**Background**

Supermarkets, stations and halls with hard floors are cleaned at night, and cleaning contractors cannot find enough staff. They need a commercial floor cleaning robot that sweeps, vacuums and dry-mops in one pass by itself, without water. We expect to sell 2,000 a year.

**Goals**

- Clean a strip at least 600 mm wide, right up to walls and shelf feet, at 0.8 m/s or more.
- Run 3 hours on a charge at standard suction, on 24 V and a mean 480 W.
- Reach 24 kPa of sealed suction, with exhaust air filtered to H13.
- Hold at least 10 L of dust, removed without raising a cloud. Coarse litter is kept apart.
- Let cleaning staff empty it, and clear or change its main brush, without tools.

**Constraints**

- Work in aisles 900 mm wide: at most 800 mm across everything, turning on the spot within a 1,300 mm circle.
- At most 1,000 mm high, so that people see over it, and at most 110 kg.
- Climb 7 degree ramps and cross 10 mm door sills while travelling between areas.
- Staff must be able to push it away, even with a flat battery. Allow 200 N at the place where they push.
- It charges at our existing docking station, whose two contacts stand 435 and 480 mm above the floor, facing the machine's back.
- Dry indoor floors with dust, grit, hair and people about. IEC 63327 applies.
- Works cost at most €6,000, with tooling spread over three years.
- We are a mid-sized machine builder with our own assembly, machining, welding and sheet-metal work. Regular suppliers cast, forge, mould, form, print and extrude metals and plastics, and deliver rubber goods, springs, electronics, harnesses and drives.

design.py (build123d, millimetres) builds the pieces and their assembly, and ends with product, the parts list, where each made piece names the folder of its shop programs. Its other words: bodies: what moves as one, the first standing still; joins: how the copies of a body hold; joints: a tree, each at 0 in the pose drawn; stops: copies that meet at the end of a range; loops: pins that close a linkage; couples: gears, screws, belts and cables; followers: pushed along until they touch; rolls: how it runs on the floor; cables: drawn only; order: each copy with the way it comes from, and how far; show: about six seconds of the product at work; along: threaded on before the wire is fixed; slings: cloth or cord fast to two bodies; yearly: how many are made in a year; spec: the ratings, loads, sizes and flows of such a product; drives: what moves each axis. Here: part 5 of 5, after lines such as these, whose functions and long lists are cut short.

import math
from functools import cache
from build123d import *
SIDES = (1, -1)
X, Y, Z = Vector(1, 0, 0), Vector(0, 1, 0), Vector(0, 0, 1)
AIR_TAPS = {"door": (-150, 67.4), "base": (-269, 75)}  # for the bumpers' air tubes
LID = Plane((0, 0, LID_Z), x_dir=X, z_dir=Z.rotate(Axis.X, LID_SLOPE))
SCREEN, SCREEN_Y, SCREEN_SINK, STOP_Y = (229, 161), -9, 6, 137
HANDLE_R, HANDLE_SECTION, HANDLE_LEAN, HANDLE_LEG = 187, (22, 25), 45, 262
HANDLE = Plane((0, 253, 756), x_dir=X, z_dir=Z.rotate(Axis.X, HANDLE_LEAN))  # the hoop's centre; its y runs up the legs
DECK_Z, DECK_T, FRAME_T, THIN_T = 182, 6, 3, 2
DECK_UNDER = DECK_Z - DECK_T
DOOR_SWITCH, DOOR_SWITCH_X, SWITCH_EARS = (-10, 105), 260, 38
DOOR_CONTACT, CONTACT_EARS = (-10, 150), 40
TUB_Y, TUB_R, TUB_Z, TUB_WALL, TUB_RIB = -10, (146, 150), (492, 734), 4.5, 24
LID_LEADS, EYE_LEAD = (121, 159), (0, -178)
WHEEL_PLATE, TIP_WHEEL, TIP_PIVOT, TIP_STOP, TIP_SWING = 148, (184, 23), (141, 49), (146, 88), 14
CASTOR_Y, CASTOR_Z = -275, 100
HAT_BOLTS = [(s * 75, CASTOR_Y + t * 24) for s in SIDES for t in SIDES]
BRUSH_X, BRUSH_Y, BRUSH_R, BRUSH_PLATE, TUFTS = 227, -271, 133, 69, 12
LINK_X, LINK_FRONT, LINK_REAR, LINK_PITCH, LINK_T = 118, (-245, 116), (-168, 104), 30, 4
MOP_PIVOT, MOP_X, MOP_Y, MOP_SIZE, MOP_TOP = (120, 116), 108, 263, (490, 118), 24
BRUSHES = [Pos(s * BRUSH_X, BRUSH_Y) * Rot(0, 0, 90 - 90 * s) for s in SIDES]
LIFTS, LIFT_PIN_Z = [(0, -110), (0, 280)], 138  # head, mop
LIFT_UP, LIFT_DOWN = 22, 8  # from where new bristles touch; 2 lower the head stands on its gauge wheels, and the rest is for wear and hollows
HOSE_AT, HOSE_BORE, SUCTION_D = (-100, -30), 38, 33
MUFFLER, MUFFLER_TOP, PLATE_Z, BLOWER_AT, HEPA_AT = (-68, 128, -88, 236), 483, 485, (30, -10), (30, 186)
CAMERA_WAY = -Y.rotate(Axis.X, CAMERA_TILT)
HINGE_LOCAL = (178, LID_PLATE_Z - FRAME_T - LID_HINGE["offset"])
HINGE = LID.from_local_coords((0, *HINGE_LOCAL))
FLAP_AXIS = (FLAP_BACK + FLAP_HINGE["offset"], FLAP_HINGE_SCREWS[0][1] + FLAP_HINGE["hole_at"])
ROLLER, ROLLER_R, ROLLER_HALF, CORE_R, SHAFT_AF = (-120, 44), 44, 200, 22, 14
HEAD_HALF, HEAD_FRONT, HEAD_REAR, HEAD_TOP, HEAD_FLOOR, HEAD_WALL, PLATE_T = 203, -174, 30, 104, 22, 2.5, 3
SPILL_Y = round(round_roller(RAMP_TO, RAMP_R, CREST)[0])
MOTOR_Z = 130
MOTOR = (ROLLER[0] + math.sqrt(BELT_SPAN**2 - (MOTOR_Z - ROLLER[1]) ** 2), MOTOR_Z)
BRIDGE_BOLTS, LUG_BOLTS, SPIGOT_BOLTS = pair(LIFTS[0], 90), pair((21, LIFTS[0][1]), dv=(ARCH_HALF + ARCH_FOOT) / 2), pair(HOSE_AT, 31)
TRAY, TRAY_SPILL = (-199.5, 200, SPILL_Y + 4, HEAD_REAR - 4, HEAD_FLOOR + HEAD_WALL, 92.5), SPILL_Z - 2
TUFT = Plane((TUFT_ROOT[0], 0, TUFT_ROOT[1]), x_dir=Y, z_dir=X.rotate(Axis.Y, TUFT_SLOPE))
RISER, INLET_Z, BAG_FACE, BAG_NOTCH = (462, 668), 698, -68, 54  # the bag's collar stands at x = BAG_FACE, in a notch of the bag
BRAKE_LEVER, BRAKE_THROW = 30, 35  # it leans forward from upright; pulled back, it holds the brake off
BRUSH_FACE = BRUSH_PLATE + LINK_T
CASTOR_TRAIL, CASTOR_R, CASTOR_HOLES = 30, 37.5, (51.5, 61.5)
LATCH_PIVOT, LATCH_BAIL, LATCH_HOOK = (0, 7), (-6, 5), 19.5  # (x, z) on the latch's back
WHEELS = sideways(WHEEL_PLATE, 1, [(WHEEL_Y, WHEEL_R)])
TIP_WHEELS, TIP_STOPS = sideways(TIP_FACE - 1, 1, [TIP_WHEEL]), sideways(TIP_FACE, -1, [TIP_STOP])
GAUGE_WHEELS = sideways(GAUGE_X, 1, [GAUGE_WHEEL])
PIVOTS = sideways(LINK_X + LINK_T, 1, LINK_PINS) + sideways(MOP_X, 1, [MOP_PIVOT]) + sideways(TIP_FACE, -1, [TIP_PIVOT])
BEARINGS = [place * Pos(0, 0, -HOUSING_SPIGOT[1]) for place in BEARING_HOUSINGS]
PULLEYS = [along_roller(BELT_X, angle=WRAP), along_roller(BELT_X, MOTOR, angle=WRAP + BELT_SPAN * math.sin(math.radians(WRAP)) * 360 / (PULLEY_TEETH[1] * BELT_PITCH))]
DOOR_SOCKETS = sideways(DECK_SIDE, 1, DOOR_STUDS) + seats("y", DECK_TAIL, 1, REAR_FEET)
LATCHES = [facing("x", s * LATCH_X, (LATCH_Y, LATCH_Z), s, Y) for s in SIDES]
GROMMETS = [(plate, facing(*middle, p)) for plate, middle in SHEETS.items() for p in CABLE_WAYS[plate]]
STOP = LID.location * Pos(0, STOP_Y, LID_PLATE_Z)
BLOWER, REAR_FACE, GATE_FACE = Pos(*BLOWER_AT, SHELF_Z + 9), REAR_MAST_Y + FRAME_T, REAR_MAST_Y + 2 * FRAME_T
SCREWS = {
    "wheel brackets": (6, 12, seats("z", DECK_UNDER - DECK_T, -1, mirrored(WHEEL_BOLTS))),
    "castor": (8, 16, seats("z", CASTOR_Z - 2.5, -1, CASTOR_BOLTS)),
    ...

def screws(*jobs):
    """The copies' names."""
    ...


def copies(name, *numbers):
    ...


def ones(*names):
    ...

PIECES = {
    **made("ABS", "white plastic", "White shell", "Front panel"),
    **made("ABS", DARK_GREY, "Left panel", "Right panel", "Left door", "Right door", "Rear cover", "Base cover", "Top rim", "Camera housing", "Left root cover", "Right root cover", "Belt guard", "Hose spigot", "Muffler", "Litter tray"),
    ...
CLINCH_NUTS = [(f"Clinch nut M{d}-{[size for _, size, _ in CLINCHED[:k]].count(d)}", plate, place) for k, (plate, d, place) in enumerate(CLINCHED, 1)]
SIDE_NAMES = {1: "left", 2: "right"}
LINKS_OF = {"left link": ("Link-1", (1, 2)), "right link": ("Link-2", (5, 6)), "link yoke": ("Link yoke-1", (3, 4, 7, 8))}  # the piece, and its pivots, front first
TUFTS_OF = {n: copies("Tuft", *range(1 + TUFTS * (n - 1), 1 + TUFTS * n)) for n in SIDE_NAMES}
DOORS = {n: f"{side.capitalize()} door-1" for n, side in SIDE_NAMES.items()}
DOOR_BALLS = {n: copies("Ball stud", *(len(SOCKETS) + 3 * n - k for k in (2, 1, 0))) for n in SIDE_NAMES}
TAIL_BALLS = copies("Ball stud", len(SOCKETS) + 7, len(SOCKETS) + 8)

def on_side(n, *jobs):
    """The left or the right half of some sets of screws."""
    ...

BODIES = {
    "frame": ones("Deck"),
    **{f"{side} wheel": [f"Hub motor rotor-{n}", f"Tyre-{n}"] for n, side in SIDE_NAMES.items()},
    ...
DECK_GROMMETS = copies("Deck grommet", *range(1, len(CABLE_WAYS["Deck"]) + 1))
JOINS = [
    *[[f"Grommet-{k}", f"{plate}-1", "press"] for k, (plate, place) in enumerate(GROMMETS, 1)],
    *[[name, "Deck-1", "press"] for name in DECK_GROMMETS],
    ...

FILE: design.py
def joint(name, on, moves, at, axis=X, kind="hinge", **more):
    return {"name": name, "type": kind, "on": on, "moves": moves, "at": list(at), "axis": list(axis), **more}


LID_OPEN, MOP_RISE, LATCH_OPEN, DOOR_OFF = 85, 7.6, 105, 450
LINK_AT = [place.position for place in PIVOTS]
JOINTS = [
    *[joint(f"{side} wheel", "frame", f"{side} wheel", WHEELS[n - 1].position) for n, side in SIDE_NAMES.items()],
    *[joint(f"{side} brake lever", "frame", f"{side} brake lever", WHEELS[n - 1].position, -X, range=[0, BRAKE_THROW], holds_by=[f"Hub motor stator-{n}", f"Brake lever-{n}"]) for n, side in SIDE_NAMES.items()],
    *[joint(f"{side} tip arm", "frame", f"{side} tip arm", PIVOTS[9 + n].position, range=[0, TIP_SWING]) for n, side in SIDE_NAMES.items()],
    *[joint(f"{side} anti-tip wheel", f"{side} tip arm", f"{side} anti-tip wheel", TIP_WHEELS[n - 1].position) for n, side in SIDE_NAMES.items()],
    *[joint(f"{side} brush", "frame", f"{side} brush", (s * BRUSH_X, BRUSH_Y, BRUSH_FACE), Z * -s) for s, side in zip(SIDES, SIDE_NAMES.values())],
    joint("castor swivel", "frame", "castor fork", (0, CASTOR_Y, CASTOR_Z - 10), Z),
    joint("castor wheel", "castor fork", "castor wheel", (0, CASTOR_Y + CASTOR_TRAIL, CASTOR_R)),
    joint("head lift", "frame", "head rod", (*LIFTS[0], DECK_Z), Z, "slide", range=[-LIFT_DOWN, LIFT_UP], holds_by=["Lift actuator-1", "Lift actuator rod-1"]),
    *[joint(name, "frame", name, LINK_AT[pivots[0] - 1]) for name, (piece, pivots) in LINKS_OF.items()],
    joint("head", "left link", "head", LINK_AT[1]),
    *[joint(f"{side} gauge wheel", "head", f"{side} gauge wheel", GAUGE_WHEELS[n - 1].position) for n, side in SIDE_NAMES.items()],
    joint("roller", "head", "roller", (0, *ROLLER)),  # its underside sweeps rearward, up the ramp and into the tray
    joint("idler bearing", "head", "idler ring", BEARINGS[1].position),
    joint("roller motor", "head", "roller rotor", (HEAD_HALF, *MOTOR)),
    joint("mop lift", "frame", "mop rod", (*LIFTS[1], DECK_Z), Z, "slide", range=[-LIFT_DOWN, LIFT_UP], holds_by=["Lift actuator-2", "Lift actuator rod-2"]),
    joint("mop arm", "frame", "mop", (0, *MOP_PIVOT)),
    joint("blower", "frame", "impeller", BLOWER.position + Z * 50, Z),
    joint("lid", "frame", "lid", HINGE, -X, range=[0, LID_OPEN], holds_by=ones("Lid hinge base", "Lid hinge leaf")),
    joint("stop button", "lid", "stop button", STOP.position, -LID.z_dir, "slide", range=[0, 5], holds_by=ones("Stop button body", "Stop button head")),
    *[entry for s, (n, side) in zip(SIDES, SIDE_NAMES.items()) for pivot, eye in [[(LATCHES[n - 1] * Pos(x, 0, z)).position for x, z in (LATCH_PIVOT, LATCH_BAIL)]] for entry in (
        joint(f"{side} door", "frame", f"{side} door", DOOR_SOCKETS[3 * n - 3].position, X * s, "slide", range=[0, DOOR_OFF], comes_out=True, after={f"{side} latch": LATCH_OPEN}, holds_by=[DOOR_BALLS[n][0], f"Door socket-{3 * n - 2}"]),
        joint(f"{side} latch", f"{side} door", f"{side} latch", pivot, Z * s, range=[0, LATCH_OPEN], holds_by=[f"Latch bail-{n}", f"Catch plate-{n}"]),
        joint(f"{side} bail", f"{side} latch", f"{side} bail", eye, Z * s, range=[-LATCH_OPEN, 0]))],
    joint("tray", "head", "tray", (0, -22, TRAY[4]), -X, "slide", range=[0, 2 * HEAD_HALF], comes_out=True, after={"right latch": LATCH_OPEN, "right door": DOOR_OFF}, holds_by=ones("Tray magnet", "Drive plate")),
    joint("rear flap", "frame", "rear flap", (0, *FLAP_AXIS), -X, range=[0, 90], holds_by=ones("Flap hinge base", "Flap hinge leaf")),
]

UP, DOWN, LEFT, RIGHT, FRONT, REAR = Z, -Z, X, -X, -Y, Y


def put(names, way=UP, travel=900, **more):
    return {"put": names if isinstance(names, list) else [names if names[0] == "@" or names[-1].isdigit() else names + "-1"], "from": list(way), "travel": travel, **more}


def toward(place):
    return (place * Pos(0, 0, 1)).position - place.position


def led(names, *moves):
    """The moves lead from its place outward."""
    return {"put": names, "path": [[round(v, 3) for v in move] for move in moves if move.length]}


def fasten(*jobs, way_out=None):
    """One step for each set of screws and each way that they come from. way_out gives, for a screw's seat, its further moves."""
    order = {}
    for job in jobs:
        for name, place in zip(screws(job), SCREWS[job][2]):
            step = led([], toward(place) * (SCREWS[job][1] + 3), *(way_out(place.position) if way_out else []))
            order.setdefault((job, str(step)), step)["put"].append(name)
    return list(order.values())


def group(name, first, *steps):
    """Built aside on its first piece."""
    return {"group": name, "steps": [{"put": first if isinstance(first, list) else ones(first)}, *steps]}


def only(steps, names):
    """The same steps for some of their screws."""
    return [{**step, "put": kept} for step in steps if (kept := [name for name in step["put"] if name in names])]


def grommets(plate, way):
    return put([f"Grommet-{k}" for k, (name, place) in enumerate(GROMMETS, 1) if name == plate], way, 12)


def clinch(plate):
    """A step for each way that its nuts are pressed in from."""
    order = {}
    for name, sheet, place in CLINCH_NUTS:
        if sheet == plate:
            order.setdefault(str(led([], toward(place) * 4)), led([], toward(place) * 4))["put"].append(name)
    return list(order.values())


def nutted(plate):
    return group(plate.lower(), plate, *clinch(plate))


OUT = {1: LEFT, 2: RIGHT}


def pinned(*pivots):
    """The links' shoulder screws, each with its nut."""
    return [step for k in pivots for way in [OUT[(k + 3) // 4]] for step in (put(f"Pivot pin-{k}", way, 20), put(f"Nut M6-{k}", -way, 10))]

def lift(n):
    """An actuator is lowered through the deck, and pinned by hand."""
    return [led([f"Lift actuator-{n}", f"Lift actuator rod-{n}"], UP * 60, (FRONT, REAR)[n - 1] * 300), *only(fasten("lifts"), on_side(n, "lifts")), put(f"Lift pin-{n}", RIGHT, 25), put(f"E-clip-{n}", FRONT, 15)]


ORDER = [
    {"put": ones("Deck")}, put(DECK_GROMMETS),
    *[put(copies("Door socket", 3 * n - 2, 3 * n - 1, 3 * n) + [f"Door contact-{n}"], OUT[n], 30) for n in OUT], *fasten("door contacts"),
    put(copies("Door socket", 7, 8) + copies("Sensor standoff", 1, 2, 3, 4), REAR, 30), put(copies("Drop sensor", 3, 4), REAR), *fasten("rear drop sensors"),
    put(copies("Hanger", 1, 2, 3, 4), DOWN), *fasten("hangers"),
    put(["Pressure switch-3", *copies("Cable clip", 1, 2, 3, 4)], DOWN), *fasten("front switch", "clips"),
    group("mop", "Mop arm", put("Bush-9", RIGHT, 20), put("Bush-10", LEFT, 20), put("Eye bolt"), put("Mop plate", DOWN), *fasten("mop"), put("Mop pad", LEFT)),
    put("@mop", DOWN), put("Pivot pin-9", LEFT), put("Pivot pin-10", RIGHT), put("Nut M6-9", RIGHT, 10), put("Nut M6-10", LEFT, 10),
    *[group(f"{side} bearing", [f"Bearing housing-{n}"], put([f"Bearing outer ring-{n}", f"Bearing inner ring-{n}"], -OUT[n])) for n, side in SIDE_NAMES.items()],
    group("tray", "Litter tray", put("Tray magnet", LEFT)),
    group("gauge", "Gauge bracket", *[step for n, way in OUT.items() for step in (put(f"Gauge wheel-{n}", way), put(f"Wheel pin-{2 + n}", way), put(f"Nut M6-{12 + n}", -way, 10))]),
    group("drive plate", "Drive plate", put("Side skirt-1", RIGHT)),
    group("idler plate", "Idler plate", *clinch("Idler plate"), put(copies("Dowel", 1, 2), RIGHT)),
    group("head", "Head housing", *clinch("Head housing"), put("Floor lip", LEFT), put("Front flap", FRONT), put("Flap strip", FRONT), *fasten("front flap"), put("@gauge", FRONT), *fasten("gauge bracket"),
          put("Head bridge"), *fasten("bridge"), put("Lift lug"), *fasten("lug"), put("Hose spigot"), *fasten("spigot"),
          put("@drive plate", LEFT), *fasten("drive plate"), put("@left bearing", LEFT), *fasten("left housing"), put("Thread guard", RIGHT), put("Roller shaft", RIGHT), put("@idler plate", RIGHT), *fasten("idler plate"),
          put(ones("Roller motor", "Roller motor shaft"), RIGHT, 60), *fasten("roller motor"), put("Roller pulley", LEFT), put("Motor pulley", LEFT), *[put(f"Set screw-{n}", toward(place * Rot(0, 90, 0)), 10) for n, place in enumerate(PULLEYS, 1)],
          {"put": ones("Belt"), "in_place": "wound"},  # the endless belt slides on together with its flanged pulleys
          put("Belt guard", LEFT), *fasten("guard"), put("@tray", RIGHT)),
    *[group(name, [piece], *[put(f"Bush-{k}", -OUT[(k + 3) // 4], 20) for k in pivots]) for name, (piece, pivots) in LINKS_OF.items()],
    put("@link yoke", DOWN), *pinned(3, 7),
    group("castor", "Castor bracket", put(ones("Castor plate", "Castor fork", "Castor wheel"), DOWN), *fasten("castor", way_out=lambda p: [X * p.X * 2, DOWN * 200]), put(copies("Nut M8", 1, 2, 3, 4))),
    put("@castor", DOWN), *fasten("castor bracket"),
    put("@head", DOWN), put("@left link", LEFT, 20), put("@right link", RIGHT, 20), *pinned(1, 2, 4, 5, 6, 8),
    # The roller goes in as its user changes it: from the right side, with no tool.
    group("roller", "Roller core", put(copies("Brush strip", 1, 2, 3, 4), RIGHT), put("Roller cap", RIGHT), *fasten("roller cap")), put("@roller", RIGHT),
    group("idler cap", "Idler cap", put("Side skirt-2", LEFT), put("@right bearing", RIGHT), *fasten("right housing")), led(["@idler cap"], RIGHT * 14, REAR * 28, RIGHT * 200),
    put("Thumb screw-1", RIGHT), put("Thumb screw-2", RIGHT),
    *[step for n, side in SIDE_NAMES.items() for way in [OUT[n]] for step in (
        group(f"{side} tip arm", [f"Tip arm-{n}"], put(f"Bush-{10 + n}", way), put(f"Anti-tip wheel-{n}", way), put(f"Wheel pin-{n}", way), put(f"Nut M6-{10 + n}", -way)),
        group(f"{side} wheel bracket", f"{side.capitalize()} wheel bracket", put(f"@{side} tip arm", -way), put([f"Pivot pin-{10 + n}", f"Stop pin-{n}"], -way)), put(f"@{side} wheel bracket", DOWN))],
    *fasten("wheel brackets"),
    *[step for n, way in OUT.items() for step in (led([f"Hub motor stator-{n}", f"Hub motor rotor-{n}", f"Tyre-{n}", f"Brake lever-{n}"], way * 3, DOWN * 200), put(f"Axle nut-{n}", -way, 20))],
    *[step for n, side in SIDE_NAMES.items() for step in (
        group(f"{side} brush drive", [f"Brush bracket-{n}"], put([f"Brush gearmotor-{n}", f"Brush motor shaft-{n}"]), *only(fasten("brush motors"), on_side(n, "brush motors"))), put(f"@{side} brush drive", DOWN))],
    *fasten("brush brackets"), put("Bumper plate", FRONT), *fasten("bumper plate"),
    *lift(1),
    put(copies("Battery stop", 2, 4) + copies("Battery rail", 1, 2)), group("strap", "Battery strap", put("Battery pad", DOWN)), put("@strap"), *fasten("strap"),
    *map(nutted, ("Left upright", "Right upright", "Front mast", "Hinge stand")),
    put("@front mast"), *fasten("front mast"),
    group("cage", "Shelf", *clinch("Shelf"), put("@left upright", LEFT), put("@right upright", RIGHT), *fasten("shelf left", "shelf right")), led(["@cage"], REAR * 5, UP * 900), *fasten("uprights", "shelf front"),
    grommets("Shelf", UP), grommets("Left upright", LEFT), grommets("Right upright", RIGHT),
    put(copies("Shoulder stud", 1, 2), REAR, 20), put(copies("Shoulder stud", 3, 4), FRONT, 20),
    *[step for n, way in OUT.items() for step in (put(copies("Stud socket", 3 * n - 2, 3 * n - 1, 3 * n), way), put(copies("Board standoff", *range(4 * n - 3, 4 * n + 1)), way, 20))],
    put(ones("Power board", "Contactor", "Main fuse", "Fuse block", "Live fuse block"), LEFT, 15), put(ones("Control board", "Wheel driver"), RIGHT, 15), *fasten("boards"), *fasten("switchgear", "wheel driver", way_out=lambda p: [X * math.copysign(100, p.X)]),
    *[step for n, side in SIDE_NAMES.items() for way, both_of in [(OUT[n], (2 * n - 1, 2 * n))] for step in (
        group(f"{side} sonars", [f"Sonar bracket-{n}"], put(copies("Sonar nut", *both_of), way), put(copies("Ultrasonic sensor", *both_of), way), put(copies("Sonar nut", *(4 + k for k in both_of)), -way)), put(f"@{side} sonars", way))],
    *fasten("sonar brackets"),
    led(ones("Safety controller"), UP * 30, LEFT * 100, UP * 600), put("Computer"), *fasten("computer", "safety controller"),
    put("Muffler"), put(copies("Pillar", 1, 2, 3, 4)), put(ones("Blower ring", "Muffler gasket")), put(ones("Blower", "Blower impeller")),
    group("blower plate", "Blower plate", *clinch("Blower plate"), put("Blower ring-2", DOWN), put(ones("Chamber gasket", "Thermostat", "Power lead grommet", "Speed lead grommet") + copies("Shoulder stud", 5, 6, 7, 8)), *fasten("thermostat")),
    put("@blower plate"), *fasten("blower plate"),
    group("rear mast", "Rear mast", *clinch("Rear mast"), put(ones("Speaker", "Antenna", "Charge diode"), REAR), *fasten("speaker and antenna", "charge diode"), put("Charge socket", LEFT), *fasten("charge socket"), put(copies("Cover standoff", 1, 2), REAR)),
    put("@rear mast", REAR), *fasten("shelf rear"),
    group("base cover", "Base cover", put("Front bumper", FRONT)), led(["@base cover"], UP * 130, FRONT * 300), *fasten("base cover"), put(copies("Post", 1, 2)), put("Fan", FRONT), *fasten("fan"),
    group("lidar", "Lidar shelf", put(ones("Lidar", "Lidar hood")), *fasten("lidar"), put(copies("Stud socket", 7, 9), FRONT), put(copies("Drop bracket", 1, 2)), *fasten("drop brackets"), put(copies("Drop sensor", 1, 2)), *fasten("front drop sensors")),
    put("@lidar", FRONT), *fasten("posts", "lidar shelf"),
    put("Panel bridge", FRONT), *fasten("panel bridge"), put(copies("Stud socket", 8, 10), FRONT),
    group("floor camera", "Camera bracket", put("Floor camera", CAMERA_WAY), *fasten("front camera")), put("@floor camera", FRONT), *fasten("camera bracket"),
    *[group(f"strip {n}", [f"Charging strip-{n}"], put(copies("Charging stud", 2 * n - 1, 2 * n), FRONT)) for n in (1, 2)],
    group("rear flap", "Rear flap", put(ones("Flap hinge base", "Flap hinge leaf"), FRONT), *fasten("flap")),
    group("rear cover", "Rear cover", put("@strip 1", REAR), put("@strip 2", REAR), put(copies("Washer M5", 1, 2, 3, 4), FRONT), put(copies("Nut M5", 1, 2, 3, 4), FRONT),
          put(copies("Ring lug", 1, 2), FRONT), put(copies("Spring washer M5", 1, 2), FRONT), put(copies("Nut M5", 5, 6), FRONT), put(ones("Rear camera", "Docking camera") + TAIL_BALLS, FRONT), *fasten("rear cameras"),
          put(ones("Service flap", "Data flap", "Main switch", "Flap buffer"), REAR), put("@rear flap", REAR), *fasten("flap hinge"), put(copies("Nut M3", 1, 2), FRONT, 10),
          *[put(f"Catch plate-{n}", OUT[n]) for n in OUT], *fasten("catch plates"), *[put(copies("Nut M3", 2 * n + 1, 2 * n + 2), -OUT[n], 10) for n in OUT]),
    put("White shell"),
    group("handle", "Handle", put(copies("Rivet nut", 1, 2), RIGHT, 20), put(copies("Rivet nut", 3, 4), LEFT, 20), put("Kit lug-1", RIGHT, 20), put("Kit lug-2", LEFT, 20), *fasten("lugs")), put("@handle", HANDLE.y_dir), *fasten("handle", way_out=lambda p: [X * math.copysign(30, -p.X), Y * -p.Y, UP * 400]),
    put("Left root cover", LEFT), put("Right root cover", RIGHT),
    group("front camera", "Eye bracket", *clinch("Eye bracket"), put("Front camera", FRONT), *fasten("eye camera"), put("Camera housing", FRONT), *fasten("camera housing")),
    group("top", "Top rim", put("Drain spout", UP, 25), put("@front camera"), *fasten("eye bracket")), put("@top"), *fasten("rim", "rim on mast"),
    group("hose", "Suction hose", put("Hose clip-1", DOWN), put("Hose clip-2")), put("@hose"), put("Bag chamber"), *fasten("chamber"), put("Pre-filter"),
    group("bag", "Dust bag", put("Inlet elbow", RIGHT)), put("@bag"), group("chamber cover", "Chamber cover", put("Cover seal", DOWN)), put("@chamber cover"),
    group("lid plate", "Lid plate", *clinch("Lid plate"), put(ones("Stop button body", "Stop button head"), LID.z_dir), put("Stop button nut", -LID.z_dir), put("Stop button contacts", -LID.z_dir), put("Touchscreen", LID.z_dir),
          *[put([f"Lid hinge base-{n}", f"Lid hinge leaf-{n}"], -LID.z_dir) for n in (1, 2)], *fasten("lid hinges"), put("@hinge stand", DOWN), *fasten("hinge stand"), put("Lid", LID.z_dir), *fasten("lid")),
    put("@lid plate"), *fasten("stand", way_out=lambda p: [REAR * 200]),
    # The battery and the HEPA cartridge go in last, by the ways that they are changed.
    put("Battery", REAR), *[led([name], UP * 8, REAR * 300) for name in copies("Battery stop", 1, 3)], *lift(2),
    group("gate", "Battery gate", put("Line sensor", REAR), *fasten("line sensor")), put("@gate", REAR), *fasten("gate feet", "gate"),
    put("@rear cover", REAR), *fasten("rear cover top"),
    led(ones("HEPA filter"), LEFT * 100, UP * 6, LEFT * 30 + FRONT * 38, LEFT * 250), led(["Thumb screw-3"], UP * 15, FRONT * 38, LEFT * 250),
    group("front panel", "Front panel", put(copies("Ball stud", 7, 8, 9, 10), REAR)), put("@front panel", FRONT),
    *[step for n, side in SIDE_NAMES.items() for way, name in [(OUT[n], side.capitalize())] for step in (
        group(f"{side} panel", f"{name} panel", put(copies("Ball stud", 3 * n - 2, 3 * n - 1, 3 * n), -way)), put(f"@{side} panel", way),
        group(f"{side} door", f"{name} door", put([*DOOR_BALLS[n], f"Pressure switch-{n}", f"Door pad-{n}"], -way), *only(fasten("door switches", "door pads"), on_side(n, "door switches", "door pads")), put(f"{name} bumper", way)), put(f"@{side} door", way),
        led([f"Latch base-{n}", f"Latch lever-{n}", f"Latch bail-{n}"], REAR * 4, way * 100),
        group(f"{side} brush", [f"Brush hub-{n}"], *[put(tuft, toward(BRUSHES[n - 1] * Rot(0, 0, k * 360 / TUFTS) * TUFT.location)) for k, tuft in enumerate(TUFTS_OF[n])]), put(f"Felt seal-{n}", DOWN), put(f"@{side} brush", DOWN))],
    *fasten("hubs", "latches"),
]

RED_WIRE, POWER_CORD, SIGNAL_CORD, STOP_CORD, AIR_TUBE = "red plastic", "black rubber", "grey plastic", "yellow plastic", "clear"


def lead(d, finish, *corners, on=("frame", 0)):
    """A lead along its corners, each rounded to 3.6 diameters. on: the moving body that carries its first corners, and their number."""
    points, through = [Vector(c) for c in corners], []
    for k, p in enumerate(points):
        come, go = ((points[n + 1] - points[n]).normalized() for n in (max(k - 1, 0), min(k, len(points) - 2)))
        run = 3.6 * d * math.tan(math.radians(come.get_angle(go)) / 2)
        for at, way in [(p - come * run, come), (p + go * run, go)][:1 + (run > 0.01)]:
            through.append([on[0] if k < on[1] else "frame", [round(v, 2) for v in at], [round(v, 3) for v in way]])
    return {"d": d, "finish": finish, "through": through}


def over_hinge(side, *in_lid):
    """A lead from the lid runs along the hinge's axis, where it only twists."""
    x, y = LID_LEADS
    return [*map(LID.from_local_coords, (*in_lid, (side * 92, *HINGE_LOCAL))), (side * x, HINGE.Y, HINGE.Z), (side * x, y, HINGE.Z)]


# Rails. 24 V, 60 A: battery, main fuse, 10 mm2, to the live fuse block, whose stud also feeds the contactor.
#   24 V live: power board (7.5 A fuse, 1 mm2), and charging (40 A fuse, 6 mm2) from the strips or the socket behind the service flap, through the ideal diode, so both are dead off the charger.
#   24 V behind the contactor, from the fuse block: wheel driver (30 A fuse, 4 mm2, 30 A peak), suction motor (40 A, 4 mm2, 25 A), roller motor (15 A, 1.5 mm2, 11 A peak),
#   and the control board's four H-bridges for brushes and lifts (10 A, 1 mm2, 8 A peak).
#   Main switch at RUN, from the power board: 12 V, 3 A for the fan and the computer (20 W), whose outlets feed lidar (3 W) and touchscreen (7 W); 5 V, 3 A for the camera ports (11 W);
#   24 V, 2 A for the control board's logic and the safety controller, which so stay alive in a stop. At PUSH, all of that is off and only the wheels' brakes are fed, so the robot rolls by its handle.
#   With a flat battery the brakes are let off by their levers, behind the doors.
# The safety controller reads the stop button's two contacts each on its own channel, the three safety edges' switches (the doors' through their contacts) and the four drop sensors, all closed when safe.
#   It drives the wheel driver's safe torque off and the contactor's coil (0.2 A), precharges the drives, and watches the mirror contact; the wheels' spring brakes then close.
#   After a stop it closes again only on a reset from the touchscreen.
# Hub motors, with their encoders and brakes: wheel driver, one hybrid cable each. Suction and roller motors: their own drivers, with speed set and read by the control board.
# Control board: ultrasonic sensors, the exhaust's thermostat, the strips' voltage, and on CAN the wheel driver, the safety controller and the battery's gauge.
# Computer: lidar, cameras, line sensor, touchscreen, speaker and antenna. Each lead below is named for what it reaches
CABLES = [
    # On each door: the safety edge's air tube to the door's own switch, and the switch's lead to its pad. With a door off, its circuit is open.
    *[lead(d, finish, *((s * x, y, z) for x, y, z in way), on=(f"{side} door", len(way))) for s, side in zip(SIDES, SIDE_NAMES.values()) for d, finish, way in (
        (4, AIR_TUBE, [(266.4, *AIR_TAPS["door"]), (246, *AIR_TAPS["door"]), (246, AIR_TAPS["door"][0], DOOR_SWITCH[1]), (250, -19, DOOR_SWITCH[1])]),
        (3, STOP_CORD, [(250, -1, DOOR_SWITCH[1]), (250, 18, DOOR_SWITCH[1]), (256, 18, 129), (258, DOOR_CONTACT[0], 129), (258, DOOR_CONTACT[0], 142)]))],
    # Front bumper's air tube
    lead(4, AIR_TUBE, (284, -269, 75), (260, -269, 75), (260, -269, 166), (236, -200, 166), (214, -200, 166)),
    # Drain hose of the well
    lead(13, AIR_TUBE, (-125, -140, 633), (-125, -140, 600), (-200, -160, 430), (-218, -166, 300), (-218, -166, 176)),
    # Blower, power
    lead(8, POWER_CORD, (70, -10, 405), (115, -10, 405), (115, 95, 405), (115, 95, 527), (192, 62, 527), (192, 62, 465)),
    # Live fuse block to contactor
    lead(6, RED_WIRE, (190, -55, 469), (190, -55, 425)),
    # Main fuse to live fuse block
    lead(6, RED_WIRE, (190, 10, 450), (190, 10, 484), (190, -28, 484)),
    # Contactor to fuse block
    lead(6, RED_WIRE, (213, -45, 405), (236, -45, 405), (236, 52, 455), (201, 52, 455)),
    # Wheel driver, power
    lead(8, POWER_CORD, (194, 64, 415), (194, 64, 357), (206, -102, 357), (206, -102, 299), (-192, -102, 299), (-192, -69, 300)),
    # Battery to main fuse
    lead(6, RED_WIRE, (106, 202, 321), (106, 226, 321), (150, 226, 321), (150, 66, 299), (216, 66, 299), (216, 66, 368), (190, 10, 368), (190, 10, 390)),
    # Battery to the return bus
    lead(6, POWER_CORD, (106, 202, 285), (106, 226, 285), (150, 226, 285), (150, 74, 293), (226, 74, 293), (226, 74, 378), (188, 40, 378), (188, 40, 415)),
    # Left hub motor
    lead(6, POWER_CORD, (131, 105, 70), (80, 105, 70), (80, 105, 160), (80, 174, 160), (-196, 174, 160), (-196, 174, 204), (-240, 174, 204), (-240, 88, 204), (-192, 88, 204), (-192, 88, 252), (-192, 53, 252)),
    # Right hub motor
    lead(6, POWER_CORD, (-131, 105, 70), (-80, 105, 70), (-80, 105, 130), (-80, 186, 148), (-124, 186, 160), (-196, 186, 160), (-196, 186, 212), (-240, 186, 212), (-240, 92, 212), (-240, 92, 312), (-192, 92, 312), (-192, 92, 268), (-192, 53, 268)),
    # Control board, motor rail
    lead(5.5, POWER_CORD, (201, 40, 436), (236, 40, 436), (236, 40, 356), (236, -144, 356), (-236, -144, 356), (-236, -78, 356), (-236, -78, 408), (-185, -78, 408)),
    # Charging socket to diode
    lead(8, POWER_CORD, (136, 258, 541), (136, 258, 490), (122, 290, 434), (60, 263, 434), (25, 263, 434)),
    # Diode to live fuse block
    lead(4.5, RED_WIRE, (14, 262, 404), (14, 262, 372), (152, 262, 372), (152, -40, 372), (152, -40, 532), (188, -40, 532), (188, -40, 499)),
    # Diode to the return bus
    lead(4.5, POWER_CORD, (-14, 262, 404), (-14, 262, 364), (172, 262, 364), (172, 108, 364), (172, 108, 456), (236, 108, 456), (236, 40, 456), (236, 40, 492), (188, 40, 492), (188, 40, 465)),
    # Charging strip, plus
    lead(4.5, RED_WIRE, (26.75, 304.5, 480), (-6, 304.5, 480), (-6, 262, 480), (-6, 262, 444)),
    # Charging strip, minus
    lead(4.5, POWER_CORD, (26.75, 310.2, 435), (-12, 310.2, 435), (-12, 310.2, 468), (-12, 263, 468), (-48, 263, 468), (-48, 263, 434), (-25, 263, 434)),
    # Main switch
    lead(4.5, POWER_CORD, (11, 312, 250), (28, 312, 250), (28, 312, 188), (152, 312, 188), (152, 156, 188), (212, 156, 188), (212, 40, 188), (212, 40, 256), (185, 40, 256)),
    # Roller motor, power
    lead(4.5, POWER_CORD, *((x, MOTOR[0] - 4, MOTOR_Z) for x in (95, 65)), (0, -60, 150), (-36, -60, 150), (-36, -60, 196), (168, -60, 196), (168, 104, 196), (232, 104, 196), (232, 104, 426), (232, 64, 426), (201, 64, 426), on=("head", 2)),
    # Roller motor, speed
    lead(3, SIGNAL_CORD, *((x, MOTOR[0] + 4, MOTOR_Z) for x in (95, 65)), (0, -52, 150), (-36, -52, 150), (-36, -52, 292), (-36, -104, 292), (-180, -104, 292), (-180, -104, 447), (-204, -104, 447), (-204, -78, 447), (-185, -78, 447), on=("head", 2)),
    # Computer, 12 V and 5 V
    lead(4, POWER_CORD, (71, -120, 391), (168, -120, 391), (168, -152, 391), (228, -152, 391), (228, -152, 316), (228, -80, 316), (228, -80, 284), (185, -80, 284)),
    # Lidar
    lead(4, SIGNAL_CORD, (0, -240, 270), (0, -196, 270), (96, -196, 270), (96, -196, 391), (96, -136, 391), (71, -136, 391)),
    # Live fuse block to power board
    lead(3, RED_WIRE, (188, -58, 499), (188, -58, 528), (188, 88, 528), (188, 88, 286), (212, 88, 286), (212, 40, 286), (185, 40, 286)),
    # Return bus to power board
    lead(3, POWER_CORD, (201, 40, 422), (212, 40, 422), (212, 40, 290.5), (185, 40, 290.5)),
    # Control board, logic
    lead(3, POWER_CORD, (185, -32, 310), (212, -32, 310), (212, -32, 332), (212, -108, 332), (212, -108, 300), (-204, -108, 300), (-204, -108, 428), (-204, -78, 428), (-185, -78, 428)),
    # Brake release
    lead(3, POWER_CORD, (185, -56, 310), (216, -56, 310), (216, -56, 332), (216, -108, 332), (216, -108, 296), (-192, -108, 296), (-192, -108, 252), (-192, -69, 252)),
    # Fan
    lead(3, POWER_CORD, (30, -198, 400), (104, -198, 400), (104, -198, 292), (104, -108, 292), (208, -108, 292), (208, -108, 256), (208, -80, 256), (185, -80, 256)),
    # Left brush motor
    lead(3, POWER_CORD, (227, -252, 152), (227, -152, 152), (172, -152, 152), (172, -152, 188), (-208, -152, 188), (-208, -124, 188), (-208, -124, 392), (-208, -57, 392), (-185, -57, 392)),
    # Right brush motor
    lead(3, POWER_CORD, (-227, -252, 152), (-227, -200, 152), (-252, -200, 152), (-252, -152, 152), (-252, -152, 188), (-212, -152, 188), (-212, -124, 188), (-212, -124, 392), (-212, -37, 392), (-185, -37, 392)),
    # Head lift
    lead(3, POWER_CORD, (52, -110, 268), (64, -110, 268), (64, -110, 292), (-168, -110, 292), (-168, -136, 292), (-240, -136, 292), (-240, -136, 392), (-240, -17, 392), (-185, -17, 392)),
    # Mop lift
    lead(3, POWER_CORD, (-19, 280, 268), (-144, 280, 268), (-144, 280, 356), (-144, 108, 356), (-228, 108, 356), (-228, 108, 392), (-228, 3, 392), (-185, 3, 392)),
    # Stop button
    lead(3, STOP_CORD, *over_hinge(1, (10, STOP_Y, -60), (92, STOP_Y, -60), (92, STOP_Y, HINGE_LOCAL[1])), (121, 159, 636), (121, 184, 636), (-88, 184, 636), (-88, 184, 388), (-88, 151, 388), on=("lid", 4)),
    # Touchscreen
    lead(3, SIGNAL_CORD, *over_hinge(-1, (-92, 59.5, -30)), (-121, 159, 636), (-164, 159, 636), (-164, -104, 636), (-164, -104, 391), (-71, -104, 391), on=("lid", 2)),
    # Safety controller, supply and CAN
    lead(3, STOP_CORD, (-152, 49, 388), (-152, 36, 388), (-152, 36, 447), (-152, 60, 447), (-204, 60, 447), (-204, 28, 447), (-185, 28, 447)),
    # Wheel driver, safe torque off
    lead(3, STOP_CORD, (-192, 53, 284), (-192, 68, 284), (-192, 68, 436), (-168, 68, 436), (-168, 36, 436), (-168, 36, 388), (-136, 36, 388), (-136, 49, 388)),
    # Front right drop sensor
    lead(3, STOP_CORD, (-116.4, -224.6, 263.5), (-111.5, -211.1, 273.5), (-111.5, -211.1, 388), (-164, -211.1, 388), (-164, 32, 388), (-123, 32, 388), (-123, 49, 388)),
    # Front left drop sensor
    lead(3, STOP_CORD, (116.4, -224.6, 263.5), (111.5, -211.1, 273.5), (111.5, -211.1, 356), (111.5, -180, 356), (-160, -180, 356), (-160, -180, 388), (-160, 24, 388), (-117, 24, 388), (-117, 49, 388)),
    # Front pressure switch
    lead(3, STOP_CORD, (196, -200, 166), (168, -200, 166), (168, -148, 166), (168, -148, 192), (-156, -148, 192), (-156, -184, 192), (-156, -184, 388), (-156, 16, 388), (-104, 16, 388), (-104, 49, 388)),
    # Contactor: coil and mirror contact
    lead(3, STOP_CORD, (186, -58, 385), (186, -58, 348), (240, -58, 348), (240, -144, 348), (-168, -144, 348), (-168, -120, 348), (-168, -120, 412), (-168, 32, 412), (-88, 32, 412), (-88, 32, 388), (-88, 49, 388)),
    # Left door contact
    lead(3, STOP_CORD, (252, -10, 158), (252, -10, 188), (224, -10, 188), (224, 108, 188), (224, 108, 356), (144, 108, 356), (144, 244, 356), (-104, 244, 356), (-104, 244, 388), (-104, 151, 388)),
    # Right door contact
    lead(3, STOP_CORD, (-252, -10, 158), (-252, -10, 192), (-180, -10, 192), (-180, 104, 192), (-180, 104, 388), (-180, 164, 388), (-152, 164, 388), (-152, 151, 388)),
    # Rear left drop sensor
    lead(3, STOP_CORD, (125, 342, 156), (156, 321, 190), (156, 248, 190), (156, 248, 360), (-120, 248, 360), (-120, 248, 388), (-120, 151, 388)),
    # Rear right drop sensor
    lead(3, STOP_CORD, (-125, 342, 156), (-156, 321, 190), (-156, 168, 190), (-180, 168, 190), (-180, 168, 388), (-136, 168, 388), (-136, 151, 388)),
    # Wheel driver, CAN
    lead(3, SIGNAL_CORD, (-192, 53, 300), (-192, 64, 300), (-192, 64, 410), (-216, 64, 410), (-216, 28, 410), (-185, 28, 410)),
    # Battery, CAN
    lead(3, SIGNAL_CORD, (-112, 200, 303), (-112, 212, 303), (-112, 212, 352), (-148, 212, 352), (-148, 108, 352), (-232, 108, 352), (-232, 108, 426), (-232, 28, 426), (-185, 28, 426)),
    # Computer to control board
    lead(3, SIGNAL_CORD, (-71, -120, 391), (-152, -120, 391), (-152, -120, 440), (-152, -96, 440), (-204, -96, 440), (-204, -64, 440), (-204, -64, 468), (-185, -64, 468)),
    # Blower, speed
    lead(3, SIGNAL_CORD, (-10, -10, 405), (-50, -10, 405), (-50, 60, 405), (-50, 60, 445), (-50, 142, 445), (-50, 142, 508), (-228, 142, 508), (-228, 14, 508), (-228, 14, 468), (-185, 14, 468)),
    # Thermostat
    lead(3, SIGNAL_CORD, (-55, 180, 500), (-55, 180, 512), (-55, 140, 512), (-228, 140, 512), (-228, 8, 512), (-228, 8, 468), (-185, 8, 468)),
    # Dock sense
    lead(3, SIGNAL_CORD, (-16, 262, 444), (-16, 262, 504), (-16, 284, 504), (-112, 284, 504), (-112, 140, 504), (-232, 140, 504), (-232, -5, 504), (-232, -5, 468), (-185, -5, 468)),
    # Left front ultrasonic sensor
    lead(3, SIGNAL_CORD, (228, -134, 264), (168, -134, 264), (168, -134, 356), (-228, -134, 356), (-228, -134, 444), (-228, -49, 444), (-228, -49, 468), (-185, -49, 468)),
    # Left rear ultrasonic sensor
    lead(3, SIGNAL_CORD, (230.5, -107, 264), (212, -107, 264), (212, -107, 188), (212, -144, 188), (-204, -144, 188), (-204, -120, 188), (-204, -120, 436), (-204, -38, 436), (-204, -38, 468), (-185, -38, 468)),
    # Right front ultrasonic sensor
    lead(3, SIGNAL_CORD, (-228, -134, 264), (-208, -134, 264), (-208, -134, 288), (-232, -134, 288), (-232, -112, 288), (-204, -112, 288), (-204, -112, 432), (-204, -27, 432), (-204, -27, 468), (-185, -27, 468)),
    # Right rear ultrasonic sensor
    lead(3, SIGNAL_CORD, (-230.5, -107, 264), (-216, -107, 264), (-216, -107, 396), (-216, -16, 396), (-216, -16, 468), (-185, -16, 468)),
    # Floor camera
    lead(3, SIGNAL_CORD, (30, -241, 630), (84, -241, 630), (84, -168, 630), (84, -168, 391), (71, -168, 391)),
    # Front camera
    lead(3, SIGNAL_CORD, (0, -192, 688), (0, -178, 688), (0, -178, 420), (-96, -178, 420), (-96, -200, 420), (-96, -200, 391), (-96, -168, 391), (-71, -168, 391)),
    # Rear camera
    lead(3, SIGNAL_CORD, (-44, 274, 565), (-100, 274, 565), (-100, 274, 368), (-100, 172, 368), (-168, 172, 368), (-168, -112, 368), (-92, -112, 368), (-92, -136, 368), (-92, -136, 391), (-71, -136, 391)),
    # Docking camera
    lead(3, SIGNAL_CORD, (0, 324, 364), (0, 268, 364), (-124, 268, 364), (-124, 268, 416), (-124, -152, 416), (-124, -152, 391), (-71, -152, 391)),
    # Line sensor
    lead(3, SIGNAL_CORD, (28, 276, 330), (132, 276, 330), (132, 276, 368), (132, -152, 368), (84, -152, 368), (84, -152, 391), (71, -152, 391)),
    # Speaker
    lead(3, SIGNAL_CORD, (78, 264, 520), (100, 264, 520), (100, 264, 480), (100, 288, 480), (140, 288, 480), (140, -104, 480), (140, -104, 391), (71, -104, 391)),
    # Antenna
    lead(3, SIGNAL_CORD, (-52, 261, 520), (-52, 280, 520), (-112, 280, 520), (-112, 244, 520), (-72, 244, 520), (-72, 244, 476), (-72, -92, 476), (0, -92, 476), (0, -160, 476), (0, -160, 415)),
    # Earth lead against static, from the head's bridge to the deck
    lead(2.5, "#9ab82a plastic", (*BRIDGE_BOLTS[1], HEAD_TOP + 7), (*BRIDGE_BOLTS[1], 140), (*HAT_BOLTS[2], 140), (*HAT_BOLTS[2], DECK_UNDER - 7.5), on=("head", 2)),
    # The wire rope that lifts the mop
    {"d": 1.5, "finish": "stainless steel", "through": [["mop rod", [*LIFTS[1], LIFT_PIN_Z - 3], list(DOWN)], ["mop", [*LIFTS[1], MOP_TOP + LINK_T + 16], list(DOWN)]]},
]

product = {
    "name": "Autonomous floor vacuum",
    "yearly": 2000,
    "pieces": PIECES,
    "bodies": BODIES,
    "joins": JOINS,
    "joints": JOINTS,
    "loops": [{"between": [name, "head"], "at": list(LINK_AT[LINKS_OF[name][1][1] - 1]), "axis": list(X)} for name in ("right link", "link yoke")]
    + [{"between": ["head", "head rod"], "type": "slot", "at": [*LIFTS[0], LIFT_PIN_Z], "axis": list(X), "along": list(Y)}],  # the head's weight keeps the arch's flat roof on the pin
    "followers": [{"joint": f"{side} bail", "between": [f"Latch bail-{n}", f"Catch plate-{n}", DOORS[n]], "toward": 1} for n, side in SIDE_NAMES.items()],
    "stops": [{"joint": f"{side} tip arm", "at": at, "between": [f"Tip arm-{n}", f"Stop pin-{n}"]} for n, side in SIDE_NAMES.items() for at in (0, TIP_SWING)],
    "couples": [{"follows": "roller motor", "drive": "roller", "between": ones("Motor pulley", "Roller pulley"), "belt": "Belt-1"},
                {"follows": "mop arm", "drive": "mop lift", "ratio": MOP_RISE / LIFT_UP, "cable": True}],  # the rope hangs a little slack with the mop down, which then floats
    "slings": [["Suction hose-1", "frame", "head"]],  # the hose shortens like a bellows as the head rises
    "rolls": {"along": list(FRONT), "wheels": [["left wheel", "Tyre-1"], ["right wheel", "Tyre-2"], ["castor wheel", "Castor wheel-1"]]},
    "drives": [*[{"joint": f"{side} wheel", "by": [f"Hub motor stator-{n}", f"Hub motor rotor-{n}"], "rated": 6, "peak": 15, "speed": 820, "brake": True} for n, side in SIDE_NAMES.items()],
               *[{"joint": f"{side} brush", "by": [f"Brush gearmotor-{n}", f"Brush motor shaft-{n}"], "rated": 1, "peak": 2.5, "speed": 720} for n, side in SIDE_NAMES.items()],
               *[{"joint": name, "by": [f"Lift actuator-{n}", f"Lift actuator rod-{n}"], "rated": 400, "peak": 500, "speed": 10} for n, name in ((1, "head lift"), (2, "mop lift"))],  # they hold by their self-locking screws
               {"joint": "roller", "by": ones("Roller motor", "Roller motor shaft"), "rated": 0.9, "peak": 2, "speed": 7200},
               {"joint": "blower", "by": ones("Blower", "Blower impeller"), "rated": 0.17, "peak": 0.25, "speed": 180000}],
    "cables": CABLES,
    "order": ORDER,
    "show": [{"move": {"head lift": LIFT_UP, "mop lift": LIFT_UP, "roll": 150}, "seconds": 1},
             {"move": {"head lift": 0, "mop lift": 0, "left brush": 180, "right brush": 180, "roller": 360, "blower": 720}, "seconds": 1},
             {"move": {"roll": 750, "left brush": 900, "right brush": 900, "roller": 2160, "blower": 3600}, "seconds": 2.5, "steady": True},
             {"move": {"lid": LID_OPEN - 10}, "seconds": 1}, {"move": {"lid": 0}, "seconds": 0.8}],
    "spec": {"size": [790, 720, 900], "grams": 93000, "volts": 24, "watts": 480, "run_hours": 3,  # the mean at standard suction, with the blower at 300 W; at full suction 850 W, for 1.7 hours
             "flows": [{"of": "air", "bar": 0.24, "in": [0, SPILL_Y - 3, 84], "out": [*HOSE_AT, RISER[1] - 5], "bore": 20},  # from the roller to the bag
                       {"of": "air", "bar": 0.24, "in": [*BLOWER_AT, TUB_Z[0] + 6], "out": [*HEPA_AT, PLATE_Z], "bore": 7}],  # from the pre-filter to the HEPA filter
             "loads": [{"on": "Handle-1", "newtons": 200, "way": list(FRONT), "at": list(HANDLE.from_local_coords((0, HANDLE_R, 0)))}]},
}
